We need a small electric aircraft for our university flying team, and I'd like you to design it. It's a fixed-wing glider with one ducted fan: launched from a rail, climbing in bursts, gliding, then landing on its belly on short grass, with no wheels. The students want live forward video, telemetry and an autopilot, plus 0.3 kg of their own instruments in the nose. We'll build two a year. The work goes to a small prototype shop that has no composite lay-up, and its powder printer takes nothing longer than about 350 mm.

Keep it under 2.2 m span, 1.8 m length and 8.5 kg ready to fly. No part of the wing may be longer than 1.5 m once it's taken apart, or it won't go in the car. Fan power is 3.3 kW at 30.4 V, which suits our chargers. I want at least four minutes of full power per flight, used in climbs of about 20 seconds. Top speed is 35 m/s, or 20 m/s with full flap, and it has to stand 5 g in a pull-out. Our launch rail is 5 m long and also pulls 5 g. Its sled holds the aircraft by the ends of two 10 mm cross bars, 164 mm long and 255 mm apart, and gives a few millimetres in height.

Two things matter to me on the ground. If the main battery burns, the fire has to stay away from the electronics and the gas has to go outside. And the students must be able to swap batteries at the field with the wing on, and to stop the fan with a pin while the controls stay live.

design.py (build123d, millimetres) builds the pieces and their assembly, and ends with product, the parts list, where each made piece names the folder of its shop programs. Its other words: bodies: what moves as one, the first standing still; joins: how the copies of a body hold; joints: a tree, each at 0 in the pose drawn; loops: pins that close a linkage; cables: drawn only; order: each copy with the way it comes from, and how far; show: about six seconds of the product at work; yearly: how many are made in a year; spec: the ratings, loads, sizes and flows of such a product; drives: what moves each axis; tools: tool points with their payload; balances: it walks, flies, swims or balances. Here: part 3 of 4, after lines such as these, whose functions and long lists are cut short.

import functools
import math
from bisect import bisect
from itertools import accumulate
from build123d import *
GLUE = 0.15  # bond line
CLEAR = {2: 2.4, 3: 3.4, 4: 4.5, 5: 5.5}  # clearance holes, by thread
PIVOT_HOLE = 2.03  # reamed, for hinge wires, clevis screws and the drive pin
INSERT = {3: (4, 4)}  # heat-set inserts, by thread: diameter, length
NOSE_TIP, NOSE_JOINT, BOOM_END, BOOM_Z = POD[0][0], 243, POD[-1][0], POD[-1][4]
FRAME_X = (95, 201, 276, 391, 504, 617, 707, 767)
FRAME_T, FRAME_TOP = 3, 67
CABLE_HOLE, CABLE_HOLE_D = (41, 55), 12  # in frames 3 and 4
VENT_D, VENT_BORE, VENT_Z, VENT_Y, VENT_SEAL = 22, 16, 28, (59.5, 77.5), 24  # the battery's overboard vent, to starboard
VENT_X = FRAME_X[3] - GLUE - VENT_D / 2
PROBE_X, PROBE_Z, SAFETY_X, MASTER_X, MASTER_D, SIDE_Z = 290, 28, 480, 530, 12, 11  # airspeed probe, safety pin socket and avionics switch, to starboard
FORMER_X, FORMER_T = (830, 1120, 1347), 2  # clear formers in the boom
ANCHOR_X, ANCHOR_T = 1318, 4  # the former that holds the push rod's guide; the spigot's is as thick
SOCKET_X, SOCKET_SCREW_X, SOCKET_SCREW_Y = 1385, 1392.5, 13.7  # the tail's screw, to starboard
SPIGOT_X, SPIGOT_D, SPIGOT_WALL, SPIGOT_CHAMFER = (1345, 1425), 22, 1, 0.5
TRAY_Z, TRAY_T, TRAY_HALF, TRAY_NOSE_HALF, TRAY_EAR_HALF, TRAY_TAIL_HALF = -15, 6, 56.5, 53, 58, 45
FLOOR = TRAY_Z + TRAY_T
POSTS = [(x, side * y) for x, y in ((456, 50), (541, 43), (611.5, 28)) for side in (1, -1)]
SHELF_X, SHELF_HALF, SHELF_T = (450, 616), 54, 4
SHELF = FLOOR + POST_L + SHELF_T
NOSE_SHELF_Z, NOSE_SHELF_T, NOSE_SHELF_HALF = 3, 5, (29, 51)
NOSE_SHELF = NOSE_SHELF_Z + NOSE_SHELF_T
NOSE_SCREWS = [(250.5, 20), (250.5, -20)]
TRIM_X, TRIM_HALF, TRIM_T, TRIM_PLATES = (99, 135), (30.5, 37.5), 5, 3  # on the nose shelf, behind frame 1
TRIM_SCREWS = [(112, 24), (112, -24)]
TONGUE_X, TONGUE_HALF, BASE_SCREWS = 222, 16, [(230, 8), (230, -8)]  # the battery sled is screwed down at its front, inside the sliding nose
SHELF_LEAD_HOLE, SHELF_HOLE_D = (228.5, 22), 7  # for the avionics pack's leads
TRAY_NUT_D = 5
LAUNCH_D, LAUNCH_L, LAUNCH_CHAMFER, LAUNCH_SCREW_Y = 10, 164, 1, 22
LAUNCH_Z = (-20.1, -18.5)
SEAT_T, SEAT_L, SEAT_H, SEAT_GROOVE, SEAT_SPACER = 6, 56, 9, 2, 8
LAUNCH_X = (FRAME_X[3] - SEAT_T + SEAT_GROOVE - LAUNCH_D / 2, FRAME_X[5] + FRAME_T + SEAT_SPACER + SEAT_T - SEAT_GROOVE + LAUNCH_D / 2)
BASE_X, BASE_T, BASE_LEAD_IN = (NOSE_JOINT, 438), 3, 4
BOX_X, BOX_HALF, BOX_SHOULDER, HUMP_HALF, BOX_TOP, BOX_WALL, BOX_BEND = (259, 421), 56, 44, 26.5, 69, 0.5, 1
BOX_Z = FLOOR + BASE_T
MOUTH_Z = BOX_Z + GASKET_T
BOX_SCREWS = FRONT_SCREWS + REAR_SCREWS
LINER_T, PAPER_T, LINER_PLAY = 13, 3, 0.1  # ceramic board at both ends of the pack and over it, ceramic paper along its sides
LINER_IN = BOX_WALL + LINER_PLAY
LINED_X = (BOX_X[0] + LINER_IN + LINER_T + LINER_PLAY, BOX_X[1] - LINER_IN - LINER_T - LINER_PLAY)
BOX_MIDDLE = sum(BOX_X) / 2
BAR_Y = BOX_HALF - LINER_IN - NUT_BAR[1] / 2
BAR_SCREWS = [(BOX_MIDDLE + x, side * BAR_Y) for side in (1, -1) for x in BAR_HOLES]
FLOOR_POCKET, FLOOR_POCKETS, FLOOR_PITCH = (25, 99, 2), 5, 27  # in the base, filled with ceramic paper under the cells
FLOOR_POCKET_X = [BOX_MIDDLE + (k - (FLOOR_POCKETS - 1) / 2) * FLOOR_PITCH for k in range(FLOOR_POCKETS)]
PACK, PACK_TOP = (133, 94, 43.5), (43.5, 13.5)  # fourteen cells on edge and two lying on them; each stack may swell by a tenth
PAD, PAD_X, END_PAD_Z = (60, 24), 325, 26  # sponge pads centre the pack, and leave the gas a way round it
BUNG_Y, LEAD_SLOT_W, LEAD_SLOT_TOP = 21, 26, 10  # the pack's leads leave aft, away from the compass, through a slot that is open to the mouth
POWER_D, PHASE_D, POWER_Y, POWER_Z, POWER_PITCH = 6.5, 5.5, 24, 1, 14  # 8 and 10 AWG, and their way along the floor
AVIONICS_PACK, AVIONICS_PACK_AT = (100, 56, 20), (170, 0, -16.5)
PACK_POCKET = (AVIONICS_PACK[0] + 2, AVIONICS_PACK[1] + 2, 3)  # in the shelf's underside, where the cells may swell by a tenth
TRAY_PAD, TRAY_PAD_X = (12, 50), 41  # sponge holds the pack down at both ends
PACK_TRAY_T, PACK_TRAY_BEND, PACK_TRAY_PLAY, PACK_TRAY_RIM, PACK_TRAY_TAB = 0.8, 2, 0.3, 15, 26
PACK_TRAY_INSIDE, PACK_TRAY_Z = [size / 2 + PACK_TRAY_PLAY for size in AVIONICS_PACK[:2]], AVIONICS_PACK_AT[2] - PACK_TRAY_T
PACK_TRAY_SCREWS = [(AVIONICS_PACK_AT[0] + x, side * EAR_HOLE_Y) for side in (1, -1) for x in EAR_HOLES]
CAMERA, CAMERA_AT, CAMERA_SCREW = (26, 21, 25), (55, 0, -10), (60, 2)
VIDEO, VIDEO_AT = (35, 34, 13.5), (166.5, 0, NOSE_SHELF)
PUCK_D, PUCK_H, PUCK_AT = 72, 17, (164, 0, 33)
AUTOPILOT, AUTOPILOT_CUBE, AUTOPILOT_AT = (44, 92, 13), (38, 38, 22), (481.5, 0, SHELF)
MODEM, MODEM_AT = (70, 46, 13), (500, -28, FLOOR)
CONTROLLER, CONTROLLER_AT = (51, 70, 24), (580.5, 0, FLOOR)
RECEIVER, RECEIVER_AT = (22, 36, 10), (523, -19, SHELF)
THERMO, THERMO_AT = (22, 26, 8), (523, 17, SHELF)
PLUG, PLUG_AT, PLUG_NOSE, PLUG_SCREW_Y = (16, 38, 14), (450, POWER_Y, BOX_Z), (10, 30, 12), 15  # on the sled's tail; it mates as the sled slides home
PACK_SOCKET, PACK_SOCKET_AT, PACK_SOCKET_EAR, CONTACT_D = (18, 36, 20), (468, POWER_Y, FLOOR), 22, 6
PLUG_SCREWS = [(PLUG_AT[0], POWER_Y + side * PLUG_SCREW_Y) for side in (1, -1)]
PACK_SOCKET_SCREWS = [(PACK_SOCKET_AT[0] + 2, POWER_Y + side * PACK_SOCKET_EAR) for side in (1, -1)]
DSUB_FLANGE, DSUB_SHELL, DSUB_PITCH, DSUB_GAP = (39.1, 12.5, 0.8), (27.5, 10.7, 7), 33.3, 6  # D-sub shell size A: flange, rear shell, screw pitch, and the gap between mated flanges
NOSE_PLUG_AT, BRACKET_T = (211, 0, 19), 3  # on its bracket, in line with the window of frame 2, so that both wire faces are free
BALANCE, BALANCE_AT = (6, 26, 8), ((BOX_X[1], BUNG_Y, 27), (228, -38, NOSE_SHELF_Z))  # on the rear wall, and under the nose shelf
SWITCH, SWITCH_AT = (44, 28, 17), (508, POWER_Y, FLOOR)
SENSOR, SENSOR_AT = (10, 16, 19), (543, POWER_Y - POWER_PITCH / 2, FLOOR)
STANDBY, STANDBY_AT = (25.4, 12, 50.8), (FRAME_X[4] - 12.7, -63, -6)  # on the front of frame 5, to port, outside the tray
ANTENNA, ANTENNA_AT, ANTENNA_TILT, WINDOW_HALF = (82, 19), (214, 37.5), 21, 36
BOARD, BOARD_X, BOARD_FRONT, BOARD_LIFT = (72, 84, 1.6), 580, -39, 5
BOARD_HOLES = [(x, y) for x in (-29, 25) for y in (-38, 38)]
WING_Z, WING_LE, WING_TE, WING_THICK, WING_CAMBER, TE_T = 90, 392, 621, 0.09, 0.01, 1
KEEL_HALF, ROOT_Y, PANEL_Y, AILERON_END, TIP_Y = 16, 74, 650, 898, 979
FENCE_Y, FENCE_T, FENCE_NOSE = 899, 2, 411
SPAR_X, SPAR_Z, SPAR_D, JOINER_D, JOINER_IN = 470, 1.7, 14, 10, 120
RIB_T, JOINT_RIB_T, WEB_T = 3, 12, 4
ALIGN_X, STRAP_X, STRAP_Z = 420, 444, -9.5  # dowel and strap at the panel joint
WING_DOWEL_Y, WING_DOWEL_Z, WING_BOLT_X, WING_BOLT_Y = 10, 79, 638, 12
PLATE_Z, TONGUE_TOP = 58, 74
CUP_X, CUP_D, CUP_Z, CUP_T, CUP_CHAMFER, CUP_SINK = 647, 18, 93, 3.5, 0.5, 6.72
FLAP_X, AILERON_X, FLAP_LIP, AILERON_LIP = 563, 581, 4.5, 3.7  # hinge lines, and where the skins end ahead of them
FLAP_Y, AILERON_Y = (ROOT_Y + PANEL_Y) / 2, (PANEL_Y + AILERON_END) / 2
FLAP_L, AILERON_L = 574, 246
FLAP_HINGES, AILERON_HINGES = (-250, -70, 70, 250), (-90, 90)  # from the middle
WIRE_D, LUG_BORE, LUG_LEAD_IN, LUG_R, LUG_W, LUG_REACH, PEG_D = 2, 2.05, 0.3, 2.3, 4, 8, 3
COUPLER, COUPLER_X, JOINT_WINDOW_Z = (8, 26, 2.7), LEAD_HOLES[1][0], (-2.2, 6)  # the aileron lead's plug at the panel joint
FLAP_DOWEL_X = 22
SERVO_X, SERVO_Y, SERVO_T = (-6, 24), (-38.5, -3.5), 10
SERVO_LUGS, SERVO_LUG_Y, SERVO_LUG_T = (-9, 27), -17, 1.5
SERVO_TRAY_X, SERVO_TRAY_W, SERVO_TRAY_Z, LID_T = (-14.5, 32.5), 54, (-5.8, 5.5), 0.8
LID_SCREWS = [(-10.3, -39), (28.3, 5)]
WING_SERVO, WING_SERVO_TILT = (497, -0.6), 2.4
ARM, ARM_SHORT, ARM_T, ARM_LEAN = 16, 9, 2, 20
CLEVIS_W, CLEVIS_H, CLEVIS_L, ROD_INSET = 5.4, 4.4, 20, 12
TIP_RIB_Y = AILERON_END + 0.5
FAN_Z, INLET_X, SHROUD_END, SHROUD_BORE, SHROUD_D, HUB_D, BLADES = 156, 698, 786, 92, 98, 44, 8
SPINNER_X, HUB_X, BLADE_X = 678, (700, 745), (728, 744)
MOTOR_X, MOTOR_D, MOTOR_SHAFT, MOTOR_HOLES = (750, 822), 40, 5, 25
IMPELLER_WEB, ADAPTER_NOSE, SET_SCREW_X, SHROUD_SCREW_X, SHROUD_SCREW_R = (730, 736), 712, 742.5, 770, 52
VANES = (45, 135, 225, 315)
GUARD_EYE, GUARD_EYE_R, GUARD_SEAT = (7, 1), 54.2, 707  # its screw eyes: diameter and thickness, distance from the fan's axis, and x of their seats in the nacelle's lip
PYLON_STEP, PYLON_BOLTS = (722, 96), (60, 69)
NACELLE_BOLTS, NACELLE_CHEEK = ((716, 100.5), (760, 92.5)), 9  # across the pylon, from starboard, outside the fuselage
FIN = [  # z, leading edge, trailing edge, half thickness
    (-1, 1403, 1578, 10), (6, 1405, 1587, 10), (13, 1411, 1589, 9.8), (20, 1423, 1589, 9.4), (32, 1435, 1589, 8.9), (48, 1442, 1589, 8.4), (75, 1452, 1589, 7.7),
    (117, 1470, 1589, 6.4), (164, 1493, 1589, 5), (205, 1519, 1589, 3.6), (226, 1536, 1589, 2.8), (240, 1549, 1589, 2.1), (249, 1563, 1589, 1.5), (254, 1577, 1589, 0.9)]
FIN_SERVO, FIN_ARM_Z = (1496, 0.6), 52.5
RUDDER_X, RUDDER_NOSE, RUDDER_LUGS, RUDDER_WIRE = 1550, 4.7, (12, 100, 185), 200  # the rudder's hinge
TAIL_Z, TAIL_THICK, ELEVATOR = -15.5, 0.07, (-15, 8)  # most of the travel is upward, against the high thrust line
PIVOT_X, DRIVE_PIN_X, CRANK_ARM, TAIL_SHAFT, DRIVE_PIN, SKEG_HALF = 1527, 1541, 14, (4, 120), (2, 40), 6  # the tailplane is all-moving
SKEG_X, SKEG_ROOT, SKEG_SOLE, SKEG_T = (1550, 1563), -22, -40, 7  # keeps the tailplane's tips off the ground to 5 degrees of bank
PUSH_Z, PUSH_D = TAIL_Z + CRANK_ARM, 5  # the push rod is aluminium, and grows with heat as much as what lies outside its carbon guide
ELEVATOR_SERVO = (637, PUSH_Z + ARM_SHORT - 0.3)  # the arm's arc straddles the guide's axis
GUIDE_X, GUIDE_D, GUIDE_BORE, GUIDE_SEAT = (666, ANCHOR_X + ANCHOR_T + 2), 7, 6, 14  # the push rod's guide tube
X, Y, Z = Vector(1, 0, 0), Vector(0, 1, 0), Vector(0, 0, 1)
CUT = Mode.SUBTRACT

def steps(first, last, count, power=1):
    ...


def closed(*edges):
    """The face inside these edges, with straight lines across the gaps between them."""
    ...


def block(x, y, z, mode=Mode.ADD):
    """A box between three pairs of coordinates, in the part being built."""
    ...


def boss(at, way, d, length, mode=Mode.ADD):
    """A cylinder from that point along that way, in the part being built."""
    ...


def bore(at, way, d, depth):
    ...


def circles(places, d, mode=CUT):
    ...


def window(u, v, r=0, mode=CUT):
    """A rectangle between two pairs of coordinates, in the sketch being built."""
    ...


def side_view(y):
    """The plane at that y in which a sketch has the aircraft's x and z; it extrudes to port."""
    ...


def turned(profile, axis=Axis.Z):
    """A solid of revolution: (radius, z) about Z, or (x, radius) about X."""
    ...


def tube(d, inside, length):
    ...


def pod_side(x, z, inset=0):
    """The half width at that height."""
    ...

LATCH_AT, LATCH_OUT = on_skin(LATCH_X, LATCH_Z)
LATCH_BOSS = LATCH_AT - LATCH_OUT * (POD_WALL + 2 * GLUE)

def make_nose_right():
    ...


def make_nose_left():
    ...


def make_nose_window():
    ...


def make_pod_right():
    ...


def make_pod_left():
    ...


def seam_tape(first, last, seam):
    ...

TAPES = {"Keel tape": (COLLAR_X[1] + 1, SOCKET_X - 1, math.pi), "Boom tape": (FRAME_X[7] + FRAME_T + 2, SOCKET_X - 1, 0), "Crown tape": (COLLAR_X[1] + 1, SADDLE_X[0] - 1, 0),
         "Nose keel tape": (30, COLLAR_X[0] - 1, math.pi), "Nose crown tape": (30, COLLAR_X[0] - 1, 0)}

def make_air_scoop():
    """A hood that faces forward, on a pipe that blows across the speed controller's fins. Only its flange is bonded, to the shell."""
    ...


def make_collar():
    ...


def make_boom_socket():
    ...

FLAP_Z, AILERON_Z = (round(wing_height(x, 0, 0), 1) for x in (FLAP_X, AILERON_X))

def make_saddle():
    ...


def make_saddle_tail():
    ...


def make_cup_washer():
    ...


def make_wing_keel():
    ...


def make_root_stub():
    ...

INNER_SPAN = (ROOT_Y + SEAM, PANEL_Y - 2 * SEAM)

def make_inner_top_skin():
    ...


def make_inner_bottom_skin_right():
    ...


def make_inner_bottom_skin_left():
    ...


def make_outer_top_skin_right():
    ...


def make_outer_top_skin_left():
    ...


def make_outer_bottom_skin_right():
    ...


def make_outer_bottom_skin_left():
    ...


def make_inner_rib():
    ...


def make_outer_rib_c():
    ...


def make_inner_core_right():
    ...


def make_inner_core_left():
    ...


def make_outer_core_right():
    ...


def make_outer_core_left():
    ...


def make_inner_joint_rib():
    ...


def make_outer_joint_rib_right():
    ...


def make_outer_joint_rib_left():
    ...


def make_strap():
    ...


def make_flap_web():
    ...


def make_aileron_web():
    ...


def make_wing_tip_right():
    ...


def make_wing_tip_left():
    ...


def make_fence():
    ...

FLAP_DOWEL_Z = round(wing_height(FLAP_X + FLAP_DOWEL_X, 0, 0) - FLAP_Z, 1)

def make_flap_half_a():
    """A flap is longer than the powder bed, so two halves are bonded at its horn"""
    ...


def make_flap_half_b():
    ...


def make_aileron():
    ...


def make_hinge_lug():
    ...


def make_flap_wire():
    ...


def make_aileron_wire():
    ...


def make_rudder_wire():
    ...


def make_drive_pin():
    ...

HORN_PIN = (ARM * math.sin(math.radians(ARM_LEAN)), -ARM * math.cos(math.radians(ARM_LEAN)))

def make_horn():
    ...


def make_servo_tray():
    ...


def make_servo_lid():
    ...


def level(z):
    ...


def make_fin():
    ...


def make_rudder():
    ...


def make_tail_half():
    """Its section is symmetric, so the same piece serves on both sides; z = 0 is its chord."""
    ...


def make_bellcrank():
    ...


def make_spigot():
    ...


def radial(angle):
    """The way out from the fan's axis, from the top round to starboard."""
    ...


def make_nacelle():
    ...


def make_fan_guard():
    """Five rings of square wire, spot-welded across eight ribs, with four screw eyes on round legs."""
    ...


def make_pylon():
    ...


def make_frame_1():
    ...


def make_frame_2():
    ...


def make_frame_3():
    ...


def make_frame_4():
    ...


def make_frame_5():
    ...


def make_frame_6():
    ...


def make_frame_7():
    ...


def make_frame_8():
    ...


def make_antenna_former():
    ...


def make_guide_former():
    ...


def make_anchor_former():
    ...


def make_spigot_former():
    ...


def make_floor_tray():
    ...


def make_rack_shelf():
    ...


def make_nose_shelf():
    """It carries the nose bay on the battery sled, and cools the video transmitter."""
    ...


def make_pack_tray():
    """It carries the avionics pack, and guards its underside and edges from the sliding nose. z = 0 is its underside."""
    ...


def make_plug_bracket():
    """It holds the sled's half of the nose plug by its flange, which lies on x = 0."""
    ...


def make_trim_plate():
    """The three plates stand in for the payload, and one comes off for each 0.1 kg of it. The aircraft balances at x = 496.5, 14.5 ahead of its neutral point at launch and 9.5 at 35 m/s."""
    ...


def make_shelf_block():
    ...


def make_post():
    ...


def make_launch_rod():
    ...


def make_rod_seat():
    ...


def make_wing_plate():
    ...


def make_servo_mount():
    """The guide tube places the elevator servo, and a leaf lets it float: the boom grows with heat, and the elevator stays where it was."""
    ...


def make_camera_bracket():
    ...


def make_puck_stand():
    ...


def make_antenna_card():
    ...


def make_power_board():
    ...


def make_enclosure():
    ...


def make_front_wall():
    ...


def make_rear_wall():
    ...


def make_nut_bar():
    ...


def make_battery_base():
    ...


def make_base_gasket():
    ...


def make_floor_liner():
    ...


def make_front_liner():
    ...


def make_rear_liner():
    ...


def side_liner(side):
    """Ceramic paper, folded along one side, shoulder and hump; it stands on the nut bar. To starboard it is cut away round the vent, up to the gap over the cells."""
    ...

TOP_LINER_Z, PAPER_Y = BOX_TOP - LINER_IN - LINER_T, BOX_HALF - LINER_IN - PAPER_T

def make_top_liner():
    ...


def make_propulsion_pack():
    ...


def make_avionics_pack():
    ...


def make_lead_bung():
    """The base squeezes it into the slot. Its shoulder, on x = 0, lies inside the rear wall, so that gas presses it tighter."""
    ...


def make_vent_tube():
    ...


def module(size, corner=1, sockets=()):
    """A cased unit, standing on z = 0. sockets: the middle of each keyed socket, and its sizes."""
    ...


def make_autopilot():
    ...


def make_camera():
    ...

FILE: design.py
def make_puck():
    with BuildPart() as puck:
        Cylinder(PUCK_D / 2, PUCK_H, align=(Align.CENTER, Align.CENTER, Align.MIN))
        chamfer(puck.edges().filter_by(GeomType.CIRCLE), 0.4)
    return puck.part


AIRSPEED, AIRSPEED_Y, PROBE_Y = (22, 10, 20), 62, 92


def make_airspeed_sensor():
    with BuildPart() as sensor:
        add(module(AIRSPEED))
        bore((0, AIRSPEED[1] / 2, AIRSPEED[2] / 2), -Y, 4.05, 6)
    return sensor.part


def make_probe():
    with BuildPart() as probe:
        with BuildLine():
            FilletPolyline((0, AIRSPEED_Y - 1), (0, PROBE_Y), (-60, PROBE_Y), radius=8)
        with BuildSketch(side_view(AIRSPEED_Y - 1)):
            Circle(2)
            Circle(1, mode=CUT)
        sweep()
    return probe.part


def make_safety_socket():
    return turned([(1.6, 1.7), (6, 1.7), (6, 0.2), (4, 0.2), (4, -12), (0, -12), (0, -10), (1.6, -10)])


def make_avionics_switch():
    """Its rocker lies sunk in the bezel."""
    r = MASTER_D / 2
    return turned([(0, 1), (r - 1, 1), (r - 1, 2.2), (r + 1.5, 2.2), (r + 1.5, 0.2), (r, 0.2), (r, -16), (0, -16)])


CONTACTS = [side * POWER_PITCH / 2 for side in (1, -1)]


def make_pack_plug():
    """The sled's half of the drawer connector. Its live contacts lie sunk in a chamfered nose, which finds the socket; it floats by 1 on two tapped bushes, drawn as one with it"""
    tip, z = PLUG[0] / 2 + PLUG_NOSE[0], POWER_Z - PLUG_AT[2]
    with BuildPart() as plug:
        add(module(PLUG, 2))
        with BuildSketch(Plane.YZ.offset(PLUG[0] / 2)):
            with Locations((0, z)):
                RectangleRounded(*PLUG_NOSE[1:], 3)
        extrude(amount=PLUG_NOSE[0])
        chamfer(plug.faces().sort_by(Axis.X)[-1].edges(), 1.5)
        for y in CONTACTS:
            bore((tip, y, z), -X, CONTACT_D, PLUG_NOSE[0])
        for side in (1, -1):
            bore((0, side * PLUG_SCREW_Y, 0), Z, 3, 6)
    return plug.part


def make_pack_socket():
    """The fuselage's half, with a funnel for the plug's nose and two ears for its screws."""
    mouth, z, depth = -PACK_SOCKET[0] / 2, POWER_Z - PACK_SOCKET_AT[2], PLUG_NOSE[0]
    with BuildPart() as socket:
        add(module(PACK_SOCKET, 1))
        with BuildSketch(Plane.YZ.offset(mouth)):
            with Locations((0, z)):
                RectangleRounded(PLUG_NOSE[1] + 0.4, PLUG_NOSE[2] + 0.4, 3.2)
        extrude(amount=depth, mode=CUT)
        chamfer(socket.faces().sort_by(Axis.X)[0].inner_wires()[0].edges(), 1.5)
        for y in CONTACTS:
            boss((mouth + depth, y, z), -X, CONTACT_D, depth - 2)
        with BuildSketch():
            with Locations((PACK_SOCKET_SCREWS[0][0] - PACK_SOCKET_AT[0], 0)):
                SlotCenterToCenter(2 * PACK_SOCKET_EAR, 9, rotation=90)
            circles([(x - PACK_SOCKET_AT[0], y - POWER_Y) for x, y in PACK_SOCKET_SCREWS], CLEAR[3])
        extrude(amount=BASE_T)
    return socket.part


DSUB_L = DSUB_GAP + 2 * DSUB_FLANGE[2]  # over both flanges


def make_nose_plug():
    """The mated pair, along x from the back of the sled half's flange; the wires leave both rear shells along x."""
    with BuildPart() as plug:
        for x, way in ((0, 1), (DSUB_L, -1)):
            for (wide, high, length), corner, inward in ((DSUB_FLANGE, 1, way), (DSUB_SHELL, 2, -way)):
                with BuildSketch(Plane.YZ.offset(x)):
                    RectangleRounded(wide, high, corner)
                extrude(amount=inward * length)
        with BuildSketch(Plane.YZ):
            RectangleRounded(DSUB_SHELL[0] - 1.5, DSUB_SHELL[1] - 1.5, 2)
            circles([(side * DSUB_PITCH / 2, 0) for side in (1, -1)], 5, Mode.ADD)  # tapped posts
        extrude(amount=DSUB_L)
        for side in (1, -1):
            bore((0, side * DSUB_PITCH / 2, 0), X, 3, DSUB_GAP)
    return plug.part


def make_current_sensor():
    """The minus lead is threaded through it, uncut."""
    with BuildPart() as sensor:
        add(module(SENSOR, 1, [((0, 0, SENSOR[2]), (4, 9, 6))]))
        bore((-SENSOR[0] / 2, 0, POWER_Z - FLOOR), X, POWER_D + 2.5, SENSOR[0])
    return sensor.part


def make_servo():
    """Its output turns about y; the arm swings in y = 0."""
    with BuildPart() as case:
        block(SERVO_X, SERVO_Y, (-SERVO_T / 2, SERVO_T / 2))
        fillet(case.edges().filter_by(Axis.Y), 0.8)
        with BuildSketch(level(-SERVO_LUG_T / 2)):
            window((SERVO_LUGS[0] - 2.7, SERVO_LUGS[1] + 2.7), (SERVO_LUG_Y - 3.8, SERVO_LUG_Y + 3.8), 2, Mode.ADD)
            circles([(x, SERVO_LUG_Y) for x in SERVO_LUGS], 2.3)
        extrude(amount=SERVO_LUG_T)
        boss((0, SERVO_Y[1], 0), Y, 8.6, 0.6)
        boss((7, SERVO_Y[1], 0), Y, 4.5, 0.6)
        bore((0, 0, 0), -Y, 5.05, 9)
    return case.part


def make_servo_arm(length=ARM):
    with BuildPart() as arm:
        with BuildSketch(Plane.XZ):
            Circle(3.6)
            with Locations((0, -length / 2)):
                SlotCenterToCenter(length, 5, rotation=90)
            circles([(0, -r) for r in steps(ARM_SHORT, ARM, 2) if r <= length], PIVOT_HOLE)
        extrude(amount=ARM_T / 2, both=True)
        boss((0, 0, 0), -Y, 5, 8.9)  # the splined output shaft
        boss((0, ARM_T / 2, 0), Y, 4.5, 1.4)  # its screw
    return arm.part


def make_clevis():
    with BuildPart() as clevis:
        with BuildSketch(Plane.XZ):
            with Locations((5, 0)):
                SlotCenterToCenter(10, CLEVIS_H)
        extrude(amount=CLEVIS_W / 2, both=True)
        boss((10, 0, 0), X, CLEVIS_H - 0.2, CLEVIS_L - 10)
        block((-3, 9), (-ARM_T / 2 - 0.1, ARM_T / 2 + 0.1), (-3, 3), CUT)
        bore((0, 0, 0), Y, PIVOT_HOLE, 3)
        bore((0, 0, 0), -Y, 2, 3)
        bore((CLEVIS_L, 0, 0), -X, 2.5, CLEVIS_L - ROD_INSET + 1.5)
    return clevis.part


PUSH_L = PIVOT_X - ELEVATOR_SERVO[0] - 2 * ROD_INSET


def make_push_rod():
    return turned([(0, 0), (1.25, 0), (1.25, -10), (PUSH_D / 2, -12), (PUSH_D / 2, 12 - PUSH_L), (1.25, 10 - PUSH_L), (1.25, -PUSH_L), (0, -PUSH_L)])


def make_shroud():
    r, seat = SHROUD_BORE / 2, MOTOR_X[0]
    with BuildPart() as shroud:
        add(turned([(INLET_X, r + 0.8), (INLET_X + 2, r), (SHROUD_END, r), (SHROUD_END, SHROUD_D / 2), (INLET_X, SHROUD_D / 2)], Axis.X))
        add(turned([(seat - 3, 8.6), (seat, 8.6), (seat, MOTOR_D / 2 + 0.05), (SHROUD_END, MOTOR_D / 2 + 0.05), (SHROUD_END, HUB_D / 2), (seat - 3, HUB_D / 2)], Axis.X))
        for angle in VANES:
            with BuildSketch(Plane(Vector(SHROUD_SCREW_X - 2, 0, 0) + radial(angle) * (HUB_D / 2 - 1), x_dir=X, z_dir=radial(angle))):
                Ellipse(16, 2.6)
            extrude(amount=r - HUB_D / 2 + 2)
        for angle in VANES[:2]:
            bore(Vector(SHROUD_SCREW_X, 0, 0) + radial(angle) * SHROUD_D / 2, -radial(angle), 3, 10)
        for side in (1, -1):
            bore((seat, side * MOTOR_HOLES / 2, 0), -X, 3.2, 3)
    return shroud.part


BEARING_X = (MOTOR_X[0] + 1, MOTOR_X[1] - 6)
MAGNET_X = (MOTOR_X[0] + 12, MOTOR_X[1] - 12)


def make_motor_case():
    front, back, r = *MOTOR_X, MOTOR_D / 2
    with BuildPart() as case:
        with BuildSketch(Plane.XZ):
            with BuildLine():
                Spline((back, r), (back + 18, 14.5), (back + 34, 3))
                Polyline((back + 34, 3), (back + 34, 0), (back + 30, 0), (back + 17, 12.5), (back + 1, r - 2), (back + 1, 3), (back - 1, 3), (back - 1, 8), (back - 6, 8), (back - 6, r - 1), (front + 6, r - 1), (front + 6, 8),
                         (front + 1, 8), (front + 1, 3.5), (front, 3.5), (front, r), (back, r))
            make_face()
        revolve(axis=Axis.X)
        for side in (1, -1):
            bore((front, side * MOTOR_HOLES / 2, 0), X, 3, 6)
    return case.part


def make_motor_stator():
    with BuildPart() as stator:
        with BuildSketch(Plane.YZ.offset(MAGNET_X[0] - 3)):
            Circle(MOTOR_D / 2 - 1)
            Circle(10.5, mode=CUT)
            with PolarLocations(11, 12):
                Rectangle(3, 1.2, mode=CUT)
        extrude(amount=MAGNET_X[1] - MAGNET_X[0] + 6)
    return stator.part


SHAFT_TIP, SHAFT_FLAT = IMPELLER_WEB[0] + 1, 2.1


def make_motor_rotor():
    with BuildPart() as rotor:
        boss((SHAFT_TIP, 0, 0), X, MOTOR_SHAFT - 0.02, MOTOR_X[1] - 1 - SHAFT_TIP)
        boss((BEARING_X[0] + 5.05, 0, 0), X, 7, BEARING_X[1] - BEARING_X[0] - 5.1)
        boss((MAGNET_X[0], 0, 0), X, 20, MAGNET_X[1] - MAGNET_X[0])
        block((SHAFT_TIP, SET_SCREW_X + 3), (-3, 3), (SHAFT_FLAT, 3), CUT)
    return rotor.part

def make_adapter():
    web = IMPELLER_WEB[1]
    with BuildPart() as adapter:
        add(turned([(ADAPTER_NOSE, 0), (ADAPTER_NOSE, 3.3), (ADAPTER_NOSE + 0.7, 4), (web, 4), (web, 8), (web + 3, 8), (web + 3, 7), (HUB_X[1] + 1, 7), (HUB_X[1] + 1, 0)], Axis.X))
        bore((SHAFT_TIP, 0, 0), X, MOTOR_SHAFT, 20)
        bore((ADAPTER_NOSE, 0, 0), X, 3, 12)
        bore((SET_SCREW_X, 0, 0), Z, 3, 8)
    return adapter.part


def make_impeller():
    hub, (front, back), tip = HUB_D / 2, BLADE_X, SHROUD_BORE / 2 - 0.6

    def blade_section(r, sweep):
        ends = [(front, 0.35), (back, 0.35 - sweep)]
        return closed(*(Edge.make_three_point_arc(*((x, y - 0.7 * face, r) for x, y in (ends[face], ((front + back) / 2, 1.2 - 0.58 * sweep - 1.6 * face), ends[1 - face]))) for face in (0, 1)))

    blade = Solid.make_loft([blade_section(r, sweep).outer_wire() for r, sweep in ((hub - 2.5, 7), (33, 13), (tip + 1, 19))])
    with BuildPart() as impeller:
        add([blade.rotate(Axis.X, 360 / BLADES * k) for k in range(BLADES)])
        boss((HUB_X[0], 0, 0), X, HUB_D, HUB_X[1] - HUB_X[0])
        boss((HUB_X[0], 0, 0), X, 2 * tip, HUB_X[1] - HUB_X[0], Mode.INTERSECT)
        bore((IMPELLER_WEB[0], 0, 0), -X, HUB_D - 5, 40)
        bore((IMPELLER_WEB[1], 0, 0), X, HUB_D - 7, 20)
        bore((HUB_X[0], 0, 0), X, 8.04, 50)
    return impeller.part


SPINNER_SEAT = 686


def make_spinner():
    hub, base = HUB_D / 2, HUB_X[0]
    with BuildPart() as spinner:
        with BuildSketch(Plane.XZ):
            with BuildLine():
                ThreePointArc((SPINNER_X, 5), (SPINNER_X + 8.5, 16), (base, hub))
                Polyline((base, hub), (base, hub - 2.55), (base + 3, hub - 2.55), (base + 3, hub - 4), (base - 2, hub - 4), (SPINNER_SEAT + 1, 13), (SPINNER_SEAT + 2, 4), (ADAPTER_NOSE - 0.5, 4),
                         (ADAPTER_NOSE - 0.5, 1.6), (SPINNER_SEAT, 1.6), (SPINNER_SEAT, 4.5), (SPINNER_X, 4.5), (SPINNER_X, 5))
            make_face()
        revolve(axis=Axis.X)
    return spinner.part


# ---------------------------------------------------------------- standard parts

HEADS = {("ISO4762", 3): (5.5, 3, 2.5), ("ISO4762", 4): (7, 4, 3), ("ISO4762", 5): (8.5, 5, 4), ("ISO7380", 3): (5.7, 1.65, 2), ("ISO10642", 2): (4.48, 1.24, 1.3), ("ISO10642", 3): (6.72, 1.86, 2), ("ISO10642", 4): (8.96, 2.48, 2.5),
         ("ISO7045", 2): (4, 1.6, 0), ("TAPPING", 2.2): (4.2, 1.8, 0)}  # head diameter, height, key


def screw(standard, d, length):
    across, high, key = HEADS[standard, d]
    r, top = d / 2, 0 if standard == "ISO10642" else high
    if standard == "ISO10642":
        head = [(r, -high), (across / 2, 0)]
    elif standard == "ISO4762":
        head = [(r, 0), (across / 2, 0), (across / 2, 0.9 * high), (0.45 * across, high)]
    else:
        head = [(r, 0), (across / 2, 0), (across / 2, 0.3 * high), (0.42 * across, 0.72 * high), (0.27 * across, high)]
    point = (0.2, 0.8 * d) if standard == "TAPPING" else (0.38 * d, 0.12 * d)
    with BuildPart() as piece:
        add(turned([(0, -length), (point[0], -length), (r, point[1] - length), *head, (0, top)]))
        with BuildSketch(level(top)):
            if key:
                RegularPolygon(key / 2, 6, major_radius=False)
            else:
                Rectangle(d, 0.5)
                Rectangle(0.5, d)
        extrude(amount=-0.6 * high, mode=CUT)
    return piece.part


def make_set_screw():
    with BuildPart() as piece:
        add(turned([(0, 0), (1.5, 0), (1.5, -3.64), (1.14, -4), (0, -4)]))
        with BuildSketch():
            RegularPolygon(0.75, 6, major_radius=False)
        extrude(amount=-1.5, mode=CUT)
    return piece.part


def nut(d, across, height):
    with BuildPart() as piece:
        with BuildSketch():
            RegularPolygon(across / 2, 6, major_radius=False)
            Circle(d / 2, mode=CUT)
        extrude(amount=height)
    return piece.part


def dowel(d, length):
    return turned([(0, 0), (0.4 * d, 0), (d / 2, 0.1 * d), (d / 2, length - 0.1 * d), (0.4 * d, length), (0, length)])


def insert(d):
    across, length = INSERT[d]
    return turned([(d / 2, 0), (across / 2, 0), (across / 2, -length), (d / 2, -length)])


def threaded_rod(length):
    return turned([(0, 0), (1.25, 0), (1.25, -length), (0, -length)])


def make_tray_nut():
    return turned([(1.5, -1), (5, -1), (5, 0), (TRAY_NUT_D / 2, 0), (TRAY_NUT_D / 2, 4), (1.5, 4)])


def make_clinch_nut():
    return turned([(2.5, -0.9), (3.2, -0.9), (3.2, 0), (4.35, 0), (4.35, 2), (2.5, 2)])


def grommet(d, thick, lap):
    hole, inside, lip = d / 2, d / 2 - 1, d / 2 + lap
    return turned([(inside, -1.2), (lip, -1.2), (lip, 0), (hole, 0), (hole, thick), (lip, thick), (lip, thick + 1.2), (inside, thick + 1.2)])


def make_tail_bush():
    return turned([(2, 0.75), (4.75, 0.75), (4.75, 0), (2.75, 0), (2.75, -2.75), (2.45, -3.25), (2, -3.25)])


# ---------------------------------------------------------------- places

AIR = Pos(0, 0, -SKEG_SOLE)  # the datum, level, with the skeg on the floor
WING = AIR * Pos(0, 0, WING_Z)
FAN = AIR * Pos(0, 0, FAN_Z)
SIDES = (1, -1)  # starboard, then port


def on(at, up=Z, along=None, base=AIR):
    """The place with its origin at that point and its z that way."""
    return base * Plane(at, x_dir=along or (Y if abs(Vector(up).X) > 0.9 else X - Vector(up) * Vector(up).X), z_dir=up).location


def station(x):
    return on((x, 0, 0), X)


def rib_place(y, side):
    return on((0, y + RIB_T if side > 0 else -y, 0), -Y, base=WING)


def lean(angle):
    return Rot(0, -angle, 0)


# One linkage for each servo: its plane (x aft, the arm toward -z), the hand of the servo, the two axes in that plane, and the two pins.
def linkage(plane, hand, servo, hinge, servo_pin, horn_pin, angle):
    first, second = (Vector(axis[0] + pin[0], 0, axis[1] + pin[1]) for axis, pin in ((servo, servo_pin), (hinge, horn_pin)))
    way, out = (second - first).normalized(), Y * hand
    return {"plane": plane, "hand": hand, "servo": Vector(servo[0], 0, servo[1]), "hinge": Vector(hinge[0], 0, hinge[1]), "pins": (first, second),
            "arm": plane * Pos(servo[0], 0, servo[1]) * lean(angle) * Rot(0, 0, 90 - 90 * hand),
            "clevises": [on(first, way.cross(out), way, plane), on(second, -way.cross(out), -way, plane)],
            "screws": [on(pin + out * CLEVIS_W / 2, out, base=plane) for pin in (first, second)],
            "rod": lambda length: on((first + second) / 2 - way * length / 2, -way, base=plane)}


LINKS = {f"{name} {hand}": linkage(WING * Pos(0, side * y, 0), side, WING_SERVO, hinge, HORN_PIN, HORN_PIN, ARM_LEAN)
         for name, y, hinge in (("flap", FLAP_Y, (FLAP_X, FLAP_Z)), ("aileron", AILERON_Y, (AILERON_X, AILERON_Z))) for side, hand in zip(SIDES, ("right", "left"))}
LINKS["rudder"] = linkage(on((0, 0, FIN_ARM_Z), -Y), 1, FIN_SERVO, (RUDDER_X, 0), HORN_PIN, HORN_PIN, ARM_LEAN)
LINKS["elevator"] = linkage(AIR, 1, ELEVATOR_SERVO, (PIVOT_X, TAIL_Z), (0, -ARM_SHORT), (0, CRANK_ARM), 0)
WING_LINKS, HORN_LINKS = list(LINKS.values())[:4], list(LINKS.values())[:5]
FLAP_ROD, AILERON_ROD, RUDDER_ROD = (round((link["pins"][1] - link["pins"][0]).length) - 2 * ROD_INSET for link in HORN_LINKS[::2])
WING_SERVOS = [link["plane"] * Pos(link["servo"]) * lean(WING_SERVO_TILT) for link in WING_LINKS]
SERVO_TRAYS = [place * Pos(0, (link["hand"] - 1) * SERVO_LUG_Y, 0) for place, link in zip(WING_SERVOS, WING_LINKS)]
RUDDER_SERVO, TAIL_SERVO = (LINKS[name]["plane"] * Pos(LINKS[name]["servo"]) for name in ("rudder", "elevator"))
ANTENNA_PLACE = on((ANTENNA_AT[0], -WINDOW_HALF, ANTENNA_AT[1]), Y) * Rot(0, 0, -ANTENNA_TILT)
BOARD_Z = SHELF + BOARD_LIFT
COUPLER_Z = JOINT_WINDOW_Z[0] + GLUE
PACK_X = LINED_X[0] + PACK[0] / 2
SWELL_ROOM = NOSE_SHELF_Z + PACK_POCKET[2] - AVIONICS_PACK_AT[2] - AVIONICS_PACK[2]  # over the avionics pack
SQUEEZE = 0.2  # sponge is drawn as it lies squeezed, this far into what it presses on
JOINER_L = TIP_RIB_Y + RIB_T - PANEL_Y + JOINER_IN

if __name__ == "__main__":
    post, launch_rod, rod_seat, tray_nut, clinch_nut, trim_plate = make_post(), make_launch_rod(), make_rod_seat(), make_tray_nut(), make_clinch_nut(), make_trim_plate()
    root_stub, inner_top_skin, inner_rib, inner_joint_rib, strap = make_root_stub(), make_inner_top_skin(), make_inner_rib(), make_inner_joint_rib(), make_strap()
    rib_c, flap_web, aileron_web, fence = make_outer_rib_c(), make_flap_web(), make_aileron_web(), make_fence()
    flap_a, flap_b, aileron, hinge_lug, horn = make_flap_half_a(), make_flap_half_b(), make_aileron(), make_hinge_lug(), make_horn()
    flap_wire, aileron_wire, servo_tray, servo_lid = make_flap_wire(), make_aileron_wire(), make_servo_tray(), make_servo_lid()
    servo, servo_arm, clevis, tail_half, tail_bush = make_servo(), make_servo_arm(), make_clevis(), make_tail_half(), make_tail_bush()
    antenna, tapping, pin_screw, lock_nut = module((*ANTENNA, 0.3)), screw("TAPPING", 2.2, 6.5), screw("ISO7045", 2, CLEVIS_W), nut(2.5, 5, 1.25)
    m3x6, m3x10, m3x12 = (screw("ISO7380", 3, length) for length in (6, 10, 12))
    nut_bar, floor_liner = make_nut_bar(), make_floor_liner()
    flaps = [WING * Pos(FLAP_X, side * FLAP_Y, FLAP_Z) for side in SIDES]
    ailerons = [WING * Pos(AILERON_X, side * AILERON_Y, AILERON_Z) for side in SIDES]
    lugs = [place * Pos(0, y, 0) for places, hinges in ((flaps, FLAP_HINGES), (ailerons, AILERON_HINGES)) for place in places for y in hinges] + [on((RUDDER_X, 0, z), Y) for z in RUDDER_LUGS]
    seats = [on((FRAME_X[3], 0, LAUNCH_Z[0]), -X), on((FRAME_X[5] + FRAME_T + SEAT_SPACER, 0, LAUNCH_Z[1]), X)]
    assembly = Compound(children=[
        AIR * make_pod_right(),  # Pod right-1
        AIR * make_pod_left(),  # Pod left-1
        AIR * make_nose_right(),  # Nose right-1
        AIR * make_nose_left(),  # Nose left-1
        AIR * seam_tape(*TAPES["Keel tape"]),  # Keel tape-1
        AIR * seam_tape(*TAPES["Boom tape"]),  # Boom tape-1
        AIR * seam_tape(*TAPES["Crown tape"]),  # Crown tape-1
        AIR * seam_tape(*TAPES["Nose keel tape"]),  # Nose keel tape-1
        AIR * seam_tape(*TAPES["Nose crown tape"]),  # Nose crown tape-1
        AIR * make_air_scoop(),  # Air scoop-1
        on((NOSE_TIP, 0, 0), -X) * make_nose_window(),  # Nose window-1
        AIR * make_collar(),  # Collar-1
        on(LATCH_AT, LATCH_OUT) * m3x6,  # Latch screw-1
        AIR * make_boom_socket(),  # Boom socket-1
        station(FRAME_X[0]) * make_frame_1(),  # Frame 1-1
        station(FRAME_X[1]) * make_frame_2(),  # Frame 2-1
        station(FRAME_X[2]) * make_frame_3(),  # Frame 3-1
        station(FRAME_X[3]) * make_frame_4(),  # Frame 4-1
        on((FRAME_X[3], *CABLE_HOLE), X) * grommet(CABLE_HOLE_D, FRAME_T, 1.5),  # Grommet-1
        on((*SHELF_LEAD_HOLE, NOSE_SHELF_Z)) * grommet(SHELF_HOLE_D, NOSE_SHELF_T, 0.9),  # Shelf grommet-1
        station(FRAME_X[4]) * make_frame_5(),  # Frame 5-1
        station(FRAME_X[5]) * make_frame_6(),  # Frame 6-1
        station(FRAME_X[6]) * make_frame_7(),  # Frame 7-1
        station(FRAME_X[7]) * make_frame_8(),  # Frame 8-1
        station(FORMER_X[0]) * make_antenna_former(),  # Antenna former-1
        station(FORMER_X[1]) * make_guide_former(),  # Guide former-1
        station(ANCHOR_X) * make_anchor_former(),  # Anchor former-1
        on((GUIDE_X[0], 0, PUSH_Z), X) * tube(GUIDE_D, GUIDE_BORE, GUIDE_X[1] - GUIDE_X[0]),  # Guide tube-1
        station(FORMER_X[2]) * make_spigot_former(),  # Spigot former-1
        on((0, 0, TRAY_Z)) * make_floor_tray(),  # Floor tray-1
        on((0, 0, SHELF - SHELF_T)) * make_rack_shelf(),  # Rack shelf-1
        *[on((x, y, FLOOR)) * post for x, y in POSTS],  # Post
        *[on((x, y, TRAY_Z), -Z) * m3x12 for x, y in POSTS],  # Post foot screw
        *[on((x, y, SHELF)) * m3x10 for x, y in POSTS],  # Shelf screw
        *[on(at) * tray_nut for at in [(x, y, TRAY_Z) for x, y in BASE_SCREWS] + [(BOARD_X + x, y, SHELF - SHELF_T) for x, y in BOARD_HOLES] + [(x, y, TRAY_Z) for x, y in PACK_SOCKET_SCREWS]],  # Tray nut
        *[on((x, 0, z), Y) * launch_rod for x, z in zip(LAUNCH_X, LAUNCH_Z)],  # Launch rod
        *[place * rod_seat for place in seats],  # Rod seat
        *[on((FRAME_X[5] + FRAME_T, side * LAUNCH_SCREW_Y, LAUNCH_Z[1]), X) * tube(6, 3.2, SEAT_SPACER) for side in SIDES],  # Seat spacer
        *[on((FRAME_X[3] + FRAME_T, side * LAUNCH_SCREW_Y, LAUNCH_Z[0]), X) * screw("ISO4762", 3, 16) for side in SIDES],  # Front rod screw
        *[on((FRAME_X[5], side * LAUNCH_SCREW_Y, LAUNCH_Z[1]), -X) * screw("ISO4762", 3, 25) for side in SIDES],  # Rear rod screw
        on((0, 0, PLATE_Z)) * make_wing_plate(),  # Wing plate-1
        *[on((WING_BOLT_X, side * WING_BOLT_Y, PLATE_Z), -Z) * clinch_nut for side in SIDES],  # Wing nut plate
        AIR * make_servo_mount(),  # Servo mount-1
        on((0, 0, NOSE_SHELF_Z)) * make_nose_shelf(),  # Nose shelf-1
        on((NOSE_SCREWS[0][0], 0, BOX_Z + BOX_WALL)) * make_shelf_block(),  # Shelf block-1
        *[on((x, y, FLOOR), -Z) * screw("ISO10642", 3, 16) for x, y in NOSE_SCREWS],  # Nose shelf screw
        *[on((0, 0, NOSE_SHELF + k * TRIM_T)) * trim_plate for k in range(TRIM_PLATES)],  # Trim plate
        *[on((x, y, NOSE_SHELF + TRIM_PLATES * TRIM_T)) * screw("ISO7380", 3, 20) for x, y in TRIM_SCREWS],  # Trim screw
        AIR * make_camera_bracket(),  # Camera bracket-1
        on(CAMERA_AT) * make_camera(),  # Camera-1
        *[on((CAMERA_SCREW[0], side * (CAMERA[1] / 2 + 1.5), CAMERA_SCREW[1]), Y * side) * screw("ISO7045", 2, 5) for side in SIDES],  # Camera screw
        on(VIDEO_AT) * module(VIDEO, 1, [((VIDEO[0] / 2, 6, 7), (6, 9, 4)), ((5 - VIDEO[0] / 2, 0, VIDEO[2]), (6, 9, 6))]),  # Video transmitter-1
        on((PUCK_AT[0], 0, NOSE_SHELF)) * make_puck_stand(),  # Puck stand-1
        on(PUCK_AT) * make_puck(),  # Positioning puck-1
        ANTENNA_PLACE * make_antenna_card(),  # Antenna card-1
        ANTENNA_PLACE * Pos(0, 0, 1) * antenna,  # Antenna-1
        on((FORMER_X[0], 0, 13), -X) * antenna,  # Antenna-2
        AIR * make_enclosure(),  # Enclosure-1
        on((BOX_X[0], 0, 0)) * make_front_wall(),  # Front wall-1
        on((BOX_X[1], 0, 0), Z, -X) * make_rear_wall(),  # Rear wall-1
        *[on((BOX_MIDDLE, side * BAR_Y, MOUTH_Z)) * nut_bar for side in SIDES],  # Nut bar
        on((0, 0, FLOOR)) * make_battery_base(),  # Battery base-1
        *[on((x, 0, BOX_Z - FLOOR_POCKET[2])) * floor_liner for x in FLOOR_POCKET_X],  # Floor liner
        on((BOX_MIDDLE, 0, BOX_Z)) * make_base_gasket(),  # Base gasket-1
        *[on((x, y, FLOOR), -Z) * screw("ISO10642", 2, 6) for x, y in BAR_SCREWS],  # Bar screw
        *[on((x, y, FLOOR), -Z) * screw("ISO10642", 3, 8) for x, y in BOX_SCREWS],  # Enclosure screw
        *[on((x, y, BOX_Z + BOX_WALL)) * nut(3, 5.5, 2.4) for x, y in BOX_SCREWS],  # Enclosure nut
        *[on((x, y, BOX_Z)) * m3x10 for x, y in BASE_SCREWS],  # Base screw
        station(BOX_X[0] + LINER_IN) * make_front_liner(),  # Front liner-1
        station(BOX_X[1] - LINER_IN - LINER_T) * make_rear_liner(),  # Rear liner-1
        on((BOX_MIDDLE, 0, TOP_LINER_Z)) * make_top_liner(),  # Top liner-1
        AIR * side_liner(1),  # Side liner right-1
        AIR * side_liner(-1),  # Side liner left-1
        *[on((PAD_X, side * PAPER_Y, MOUTH_Z + PACK[2] / 2), -Y * side) * module((*PAD, PAPER_Y - PACK[1] / 2 + SQUEEZE)) for side in SIDES],  # Side pad
        on((PACK_X, 0, TOP_LINER_Z), -Z) * module((*PAD, TOP_LINER_Z - MOUTH_Z - PACK[2] - PACK_TOP[1] + SQUEEZE)),  # Top pad-1
        on((LINED_X[1] + LINER_PLAY, 0, END_PAD_Z), -X, Y) * module((*PAD, LINED_X[1] + LINER_PLAY - LINED_X[0] - PACK[0] + SQUEEZE), 0.5),  # End pad-1
        on((BOX_X[1] - BOX_WALL, BUNG_Y, 0)) * make_lead_bung(),  # Lead bung-1
        on((PACK_X, 0, MOUTH_Z)) * make_propulsion_pack(),  # Propulsion pack-1
        on(AVIONICS_PACK_AT) * make_avionics_pack(),  # Avionics pack-1
        on((*AVIONICS_PACK_AT[:2], PACK_TRAY_Z)) * make_pack_tray(),  # Pack tray-1
        *[on((x, y, NOSE_SHELF_Z - PACK_TRAY_T), -Z) * m3x6 for x, y in PACK_TRAY_SCREWS],  # Tray screw
        *[on((AVIONICS_PACK_AT[0] + way * TRAY_PAD_X, 0, NOSE_SHELF_Z + PACK_POCKET[2]), -Z) * module((*TRAY_PAD, SWELL_ROOM + SQUEEZE)) for way in (-1, 1)],  # Tray pad
        on((VENT_X, VENT_Y[0], VENT_Z), -Y) * tube(VENT_SEAL, VENT_BORE, VENT_Y[0] - BOX_HALF + SQUEEZE),  # Vent seal-1
        on((VENT_X, VENT_Y[0], VENT_Z), Y) * make_vent_tube(),  # Vent tube-1
        on(PLUG_AT) * make_pack_plug(),  # Pack plug-1
        *[on((x, y, FLOOR), -Z) * screw("ISO10642", 3, 8) for x, y in PLUG_SCREWS],  # Plug screw
        on(PACK_SOCKET_AT) * make_pack_socket(),  # Pack socket-1
        *[on((x, y, FLOOR + BASE_T)) * m3x10 for x, y in PACK_SOCKET_SCREWS],  # Socket screw
        on((*NOSE_PLUG_AT[:2], NOSE_SHELF)) * make_plug_bracket(),  # Plug bracket-1
        on(NOSE_PLUG_AT) * make_nose_plug(),  # Nose plug-1
        *[on(Vector(NOSE_PLUG_AT) + Vector(-BRACKET_T, side * DSUB_PITCH / 2), -X) * screw("ISO4762", 3, 8) for side in SIDES],  # Bracket screw
        *[on(at, up, along) * module(BALANCE, 0.5, [((0, 0, BALANCE[2]), (4, 23, 6))]) for at, up, along in zip(BALANCE_AT, (X, -Z), (Z, X))],  # Balance socket
        on((MASTER_X, pod_side(MASTER_X, SIDE_Z), SIDE_Z), Y) * make_avionics_switch(),  # Avionics switch-1
        on(SWITCH_AT) * module(SWITCH, 1, [((0, SWITCH[1] / 2, 12), (6, 6, 3))]),  # Safety switch-1
        on((SAFETY_X, pod_side(SAFETY_X, SIDE_Z), SIDE_Z), Y) * make_safety_socket(),  # Safety socket-1
        on(SENSOR_AT) * make_current_sensor(),  # Current sensor-1
        on(STANDBY_AT) * module(STANDBY),  # Standby converter-1
        on(CONTROLLER_AT) * module(CONTROLLER, 1, [((x, 0, CONTROLLER[2]), (2, CONTROLLER[1], 16)) for x in range(-20, 21, 5)]),  # Speed controller-1
        on(MODEM_AT) * module(MODEM, 1, [((MODEM[0] / 2, 6, 8), (6, 12, 4))]),  # Modem-1
        on(AUTOPILOT_AT) * make_autopilot(),  # Autopilot-1
        on(RECEIVER_AT) * module(RECEIVER, 1, [((0, 8, RECEIVER[2]), (4, 9, 6))]),  # Receiver-1
        on(THERMO_AT) * module(THERMO, 1, [((0, y, THERMO[2]), (5, 5, 5)) for y in (-8, 0, 8)]),  # Thermocouple amplifier-1
        on((PROBE_X, AIRSPEED_Y, PROBE_Z - AIRSPEED[2] / 2)) * make_airspeed_sensor(),  # Airspeed sensor-1
        on((PROBE_X, 0, PROBE_Z)) * make_probe(),  # Airspeed probe-1
        on((BOARD_X, 0, BOARD_Z)) * make_power_board(),  # Power board-1
        *[on((BOARD_X + x, y, SHELF)) * tube(6, 3.2, BOARD_LIFT) for x, y in BOARD_HOLES],  # Board spacer
        *[on((BOARD_X + x, y, BOARD_Z + BOARD[2])) * m3x12 for x, y in BOARD_HOLES],  # Board screw
        AIR * make_pylon(),  # Pylon-1
        *[on((x, 0, z), way) * screw("ISO4762", 4, 10) for x, way in ((FRAME_X[6], -X), (FRAME_X[7] + FRAME_T, X)) for z in PYLON_BOLTS],  # Pylon screw
        FAN * make_nacelle(),  # Nacelle-1
        *[on((x, NACELLE_CHEEK, z), Y) * screw("ISO4762", 3, 16) for x, z in NACELLE_BOLTS],  # Nacelle screw
        FAN * make_shroud(),  # Fan shroud-1
        *[on(X * SHROUD_SCREW_X + radial(angle) * SHROUD_SCREW_R, radial(angle), base=FAN) * screw("ISO4762", 3, 10) for angle in VANES[:2]],  # Shroud screw
        FAN * make_motor_case(),  # Motor case-1
        FAN * make_motor_stator(),  # Motor stator-1
        FAN * make_motor_rotor(),  # Motor rotor-1
        *[on((x, 0, 0), X, base=FAN) * tube(16, MOTOR_SHAFT, 5) for x in BEARING_X],  # Motor bearing
        *[on((MOTOR_X[0] - 3, side * MOTOR_HOLES / 2, 0), -X, base=FAN) * screw("ISO4762", 3, 8) for side in SIDES],  # Motor screw
        FAN * make_adapter(),  # Adapter-1
        on((SET_SCREW_X, 0, SHAFT_FLAT + 4), base=FAN) * make_set_screw(),  # Set screw-1
        FAN * make_impeller(),  # Impeller-1
        on((IMPELLER_WEB[0], 0, 0), -X, base=FAN) * nut(8, 13, 6.8),  # Impeller nut-1
        FAN * make_spinner(),  # Spinner-1
        on((SPINNER_SEAT, 0, 0), -X, base=FAN) * screw("ISO4762", 3, 35),  # Spinner screw-1
        FAN * make_fan_guard(),  # Fan guard-1
        *[on(X * (GUARD_SEAT - GUARD_EYE[1]) + radial(angle) * GUARD_EYE_R, -X, base=FAN) * tapping for angle in VANES],  # Guard screw
        AIR * make_saddle(),  # Saddle-1
        AIR * make_saddle_tail(),  # Saddle tail-1
        on((CUP_X, 0, CUP_Z - CUP_T)) * make_cup_washer(),  # Cup washer-1
        on((CUP_X, 0, CUP_Z)) * screw("ISO10642", 3, 25),  # Saddle screw-1
        AIR * make_wing_keel(),  # Wing keel-1
        *[on((FRAME_X[3] - 5, side * WING_DOWEL_Y, WING_DOWEL_Z), X) * dowel(6, 24) for side in SIDES],  # Wing dowel
        *[on((WING_BOLT_X, side * WING_BOLT_Y, TONGUE_TOP)) * tube(10, 5.3, 1) for side in SIDES],  # Wing washer
        *[on((WING_BOLT_X, side * WING_BOLT_Y, TONGUE_TOP + 1)) * screw("ISO4762", 5, 20) for side in SIDES],  # Wing bolt
        *[WING * Pos(0, side * (ROOT_Y + KEEL_HALF) / 2, 0) * root_stub for side in SIDES],  # Root stub
        on((SPAR_X, -PANEL_Y, SPAR_Z), Y, base=WING) * tube(SPAR_D, JOINER_D, 2 * PANEL_Y),  # Main spar-1
        *[on((SPAR_X, side * (PANEL_Y - JOINER_IN), SPAR_Z), Y * side, base=WING) * tube(JOINER_D - 0.05, 8, JOINER_L) for side in SIDES],  # Outer spar
        *[rib_place(ROOT_Y, side) * inner_rib for side in SIDES],  # Inner rib
        WING * make_inner_core_right(),  # Inner core right-1
        WING * make_inner_core_left(),  # Inner core left-1
        WING * make_outer_core_right(),  # Outer core right-1
        WING * make_outer_core_left(),  # Outer core left-1
        *[WING * Pos(0, y, 0) * inner_joint_rib for y in (0, JOINT_RIB_T - 2 * PANEL_Y)],  # Inner joint rib
        WING * make_outer_joint_rib_right(),  # Outer joint rib right-1
        WING * make_outer_joint_rib_left(),  # Outer joint rib left-1

        *[rib_place(TIP_RIB_Y, side) * rib_c for side in SIDES],  # Outer rib C
        *[place * Pos(-LUG_REACH, 0, 0) * flap_web for place in flaps],  # Flap web
        *[place * Pos(-LUG_REACH, 0, 0) * aileron_web for place in ailerons],  # Aileron web
        *[WING * Pos(0, y, 0) * inner_top_skin for y in (0, -sum(INNER_SPAN))],  # Inner top skin
        WING * make_inner_bottom_skin_right(),  # Inner bottom skin right-1
        WING * make_inner_bottom_skin_left(),  # Inner bottom skin left-1
        WING * make_outer_top_skin_right(),  # Outer top skin right-1
        WING * make_outer_top_skin_left(),  # Outer top skin left-1
        WING * make_outer_bottom_skin_right(),  # Outer bottom skin right-1
        WING * make_outer_bottom_skin_left(),  # Outer bottom skin left-1
        WING * make_wing_tip_right(),  # Wing tip right-1
        WING * make_wing_tip_left(),  # Wing tip left-1
        *[on((0, side * FENCE_Y + FENCE_T / 2, 0), -Y, base=WING) * fence for side in SIDES],  # Fence
        *[on((ALIGN_X, side * (PANEL_Y - JOINT_RIB_T), 1), Y * side, base=WING) * dowel(4, 2 * JOINT_RIB_T) for side in SIDES],  # Panel dowel
        *[on((COUPLER_X, side * PANEL_Y, COUPLER_Z), base=WING) * module(COUPLER, 0.5) for side in SIDES],  # Lead coupler
        *[on((STRAP_X, side * PANEL_Y, STRAP_Z), -Z, base=WING) * strap for side in SIDES],  # Strap
        *[on((STRAP_X, side * (PANEL_Y + way * JOINT_RIB_T / 2), STRAP_Z - 1), -Z, base=WING) * m3x6 for side in SIDES for way in (-1, 1)],  # Strap screw
        *[place * insert(3) for place in [on((STRAP_X, side * (PANEL_Y + way * JOINT_RIB_T / 2), STRAP_Z), -Z, base=WING) for side in SIDES for way in (-1, 1)]
          + [on((CUP_X, 0, TONGUE_TOP)), on(LATCH_BOSS, LATCH_OUT)]],  # Insert
        *[place * flap_a for place in flaps],  # Flap half A
        *[place * flap_b for place in flaps],  # Flap half B
        *[on((FLAP_DOWEL_X, -15, FLAP_DOWEL_Z), Y, base=place) * dowel(4, 30) for place in flaps],  # Flap dowel
        *[on((0, -FLAP_L / 2, 0), Y, base=place) * flap_wire for place in flaps],  # Flap wire
        *[place * aileron for place in ailerons],  # Aileron
        *[on((0, -AILERON_L / 2, 0), Y, base=place) * aileron_wire for place in ailerons],  # Aileron wire
        *[place * hinge_lug for place in lugs],  # Hinge lug
        *[on(link["hinge"] + Y * ARM_T / 2, -Y, base=link["plane"]) * horn for link in HORN_LINKS],  # Horn
        *[place * servo_tray for place in SERVO_TRAYS],  # Servo tray
        *[place * Pos(0, 0, SERVO_TRAY_Z[0] - LID_T / 2) * Rot(90 - 90 * link["hand"], 0, 0) * Pos(0, 0, -LID_T / 2) * servo_lid for place, link in zip(WING_SERVOS, WING_LINKS)],  # Servo lid
        *[on((x, link["hand"] * y, SERVO_TRAY_Z[0] - LID_T), -Z, base=place) * tapping for place, link in zip(WING_SERVOS, WING_LINKS) for x, y in LID_SCREWS],  # Lid screw
        *[place * servo for place in [place * Rot(90 - 90 * link["hand"], 0, 0) for place, link in zip(WING_SERVOS, WING_LINKS)] + [RUDDER_SERVO, TAIL_SERVO]],  # Servo
        *[link["arm"] * servo_arm for link in HORN_LINKS],  # Servo arm
        LINKS["elevator"]["arm"] * make_servo_arm(ARM_SHORT),  # Short servo arm-1
        *[on((x, hand * SERVO_LUG_Y, up * SERVO_LUG_T / 2), Z * up, base=place) * tapping
          for place, hand, up in [(place, link["hand"], -1) for place, link in zip(WING_SERVOS, WING_LINKS)] + [(RUDDER_SERVO, 1, 1), (TAIL_SERVO, 1, 1)] for x in SERVO_LUGS],  # Servo screw
        *[place * clevis for link in LINKS.values() for place in link["clevises"]],  # Clevis
        *[on((CLEVIS_L, 0, 0), X, base=place) * lock_nut for link in LINKS.values() for place in link["clevises"]],  # Lock nut
        *[place * pin_screw for link in LINKS.values() for place in link["screws"]],  # Clevis screw
        *[link["rod"](FLAP_ROD) * threaded_rod(FLAP_ROD) for link in WING_LINKS[:2]],  # Flap rod
        *[link["rod"](AILERON_ROD) * threaded_rod(AILERON_ROD) for link in WING_LINKS[2:]],  # Aileron rod
        LINKS["rudder"]["rod"](RUDDER_ROD) * threaded_rod(RUDDER_ROD),  # Rudder rod-1
        LINKS["elevator"]["rod"](PUSH_L) * make_push_rod(),  # Push rod-1
        on((SPIGOT_X[0], 0, BOOM_Z), X) * make_spigot(),  # Spigot-1
        on((SOCKET_SCREW_X, SOCKET_SCREW_Y, BOOM_Z), Y) * screw("ISO10642", 4, 8),  # Spigot screw-1
        AIR * make_fin(),  # Fin-1
        AIR * make_rudder(),  # Rudder-1
        on((RUDDER_X, 0, FIN[0][0])) * make_rudder_wire(),  # Rudder wire-1
        *[on((0, 0, TAIL_Z), Z * side, X) * tail_half for side in SIDES],  # Tail half
        on((PIVOT_X, ARM_T / 2, TAIL_Z), -Y) * make_bellcrank(),  # Bellcrank-1
        on((PIVOT_X, -TAIL_SHAFT[1] / 2, TAIL_Z), Y) * dowel(TAIL_SHAFT[0] - 0.03, TAIL_SHAFT[1]),  # Tail shaft-1
        on((DRIVE_PIN_X, -DRIVE_PIN[1] / 2, TAIL_Z), Y) * make_drive_pin(),  # Drive pin-1
        *[on((PIVOT_X, side * SKEG_HALF, TAIL_Z), Y * side) * tail_bush for side in SIDES],  # Tail bush
    ])


# ---------------------------------------------------------------- product

WING_GREY, FAIRING_GREY, FRAME_GREY, SMOKE = "#6b6b6b paint", "#a4a4a4 paint", "#8a8c8f paint", "#444a50 clear"
BLUE, YELLOW, FAN_GREY = "#5c72a3 plastic", "#bfa650 paint", "#454b50 plastic"
ALUMINIUM = "aluminium 6061-T6"
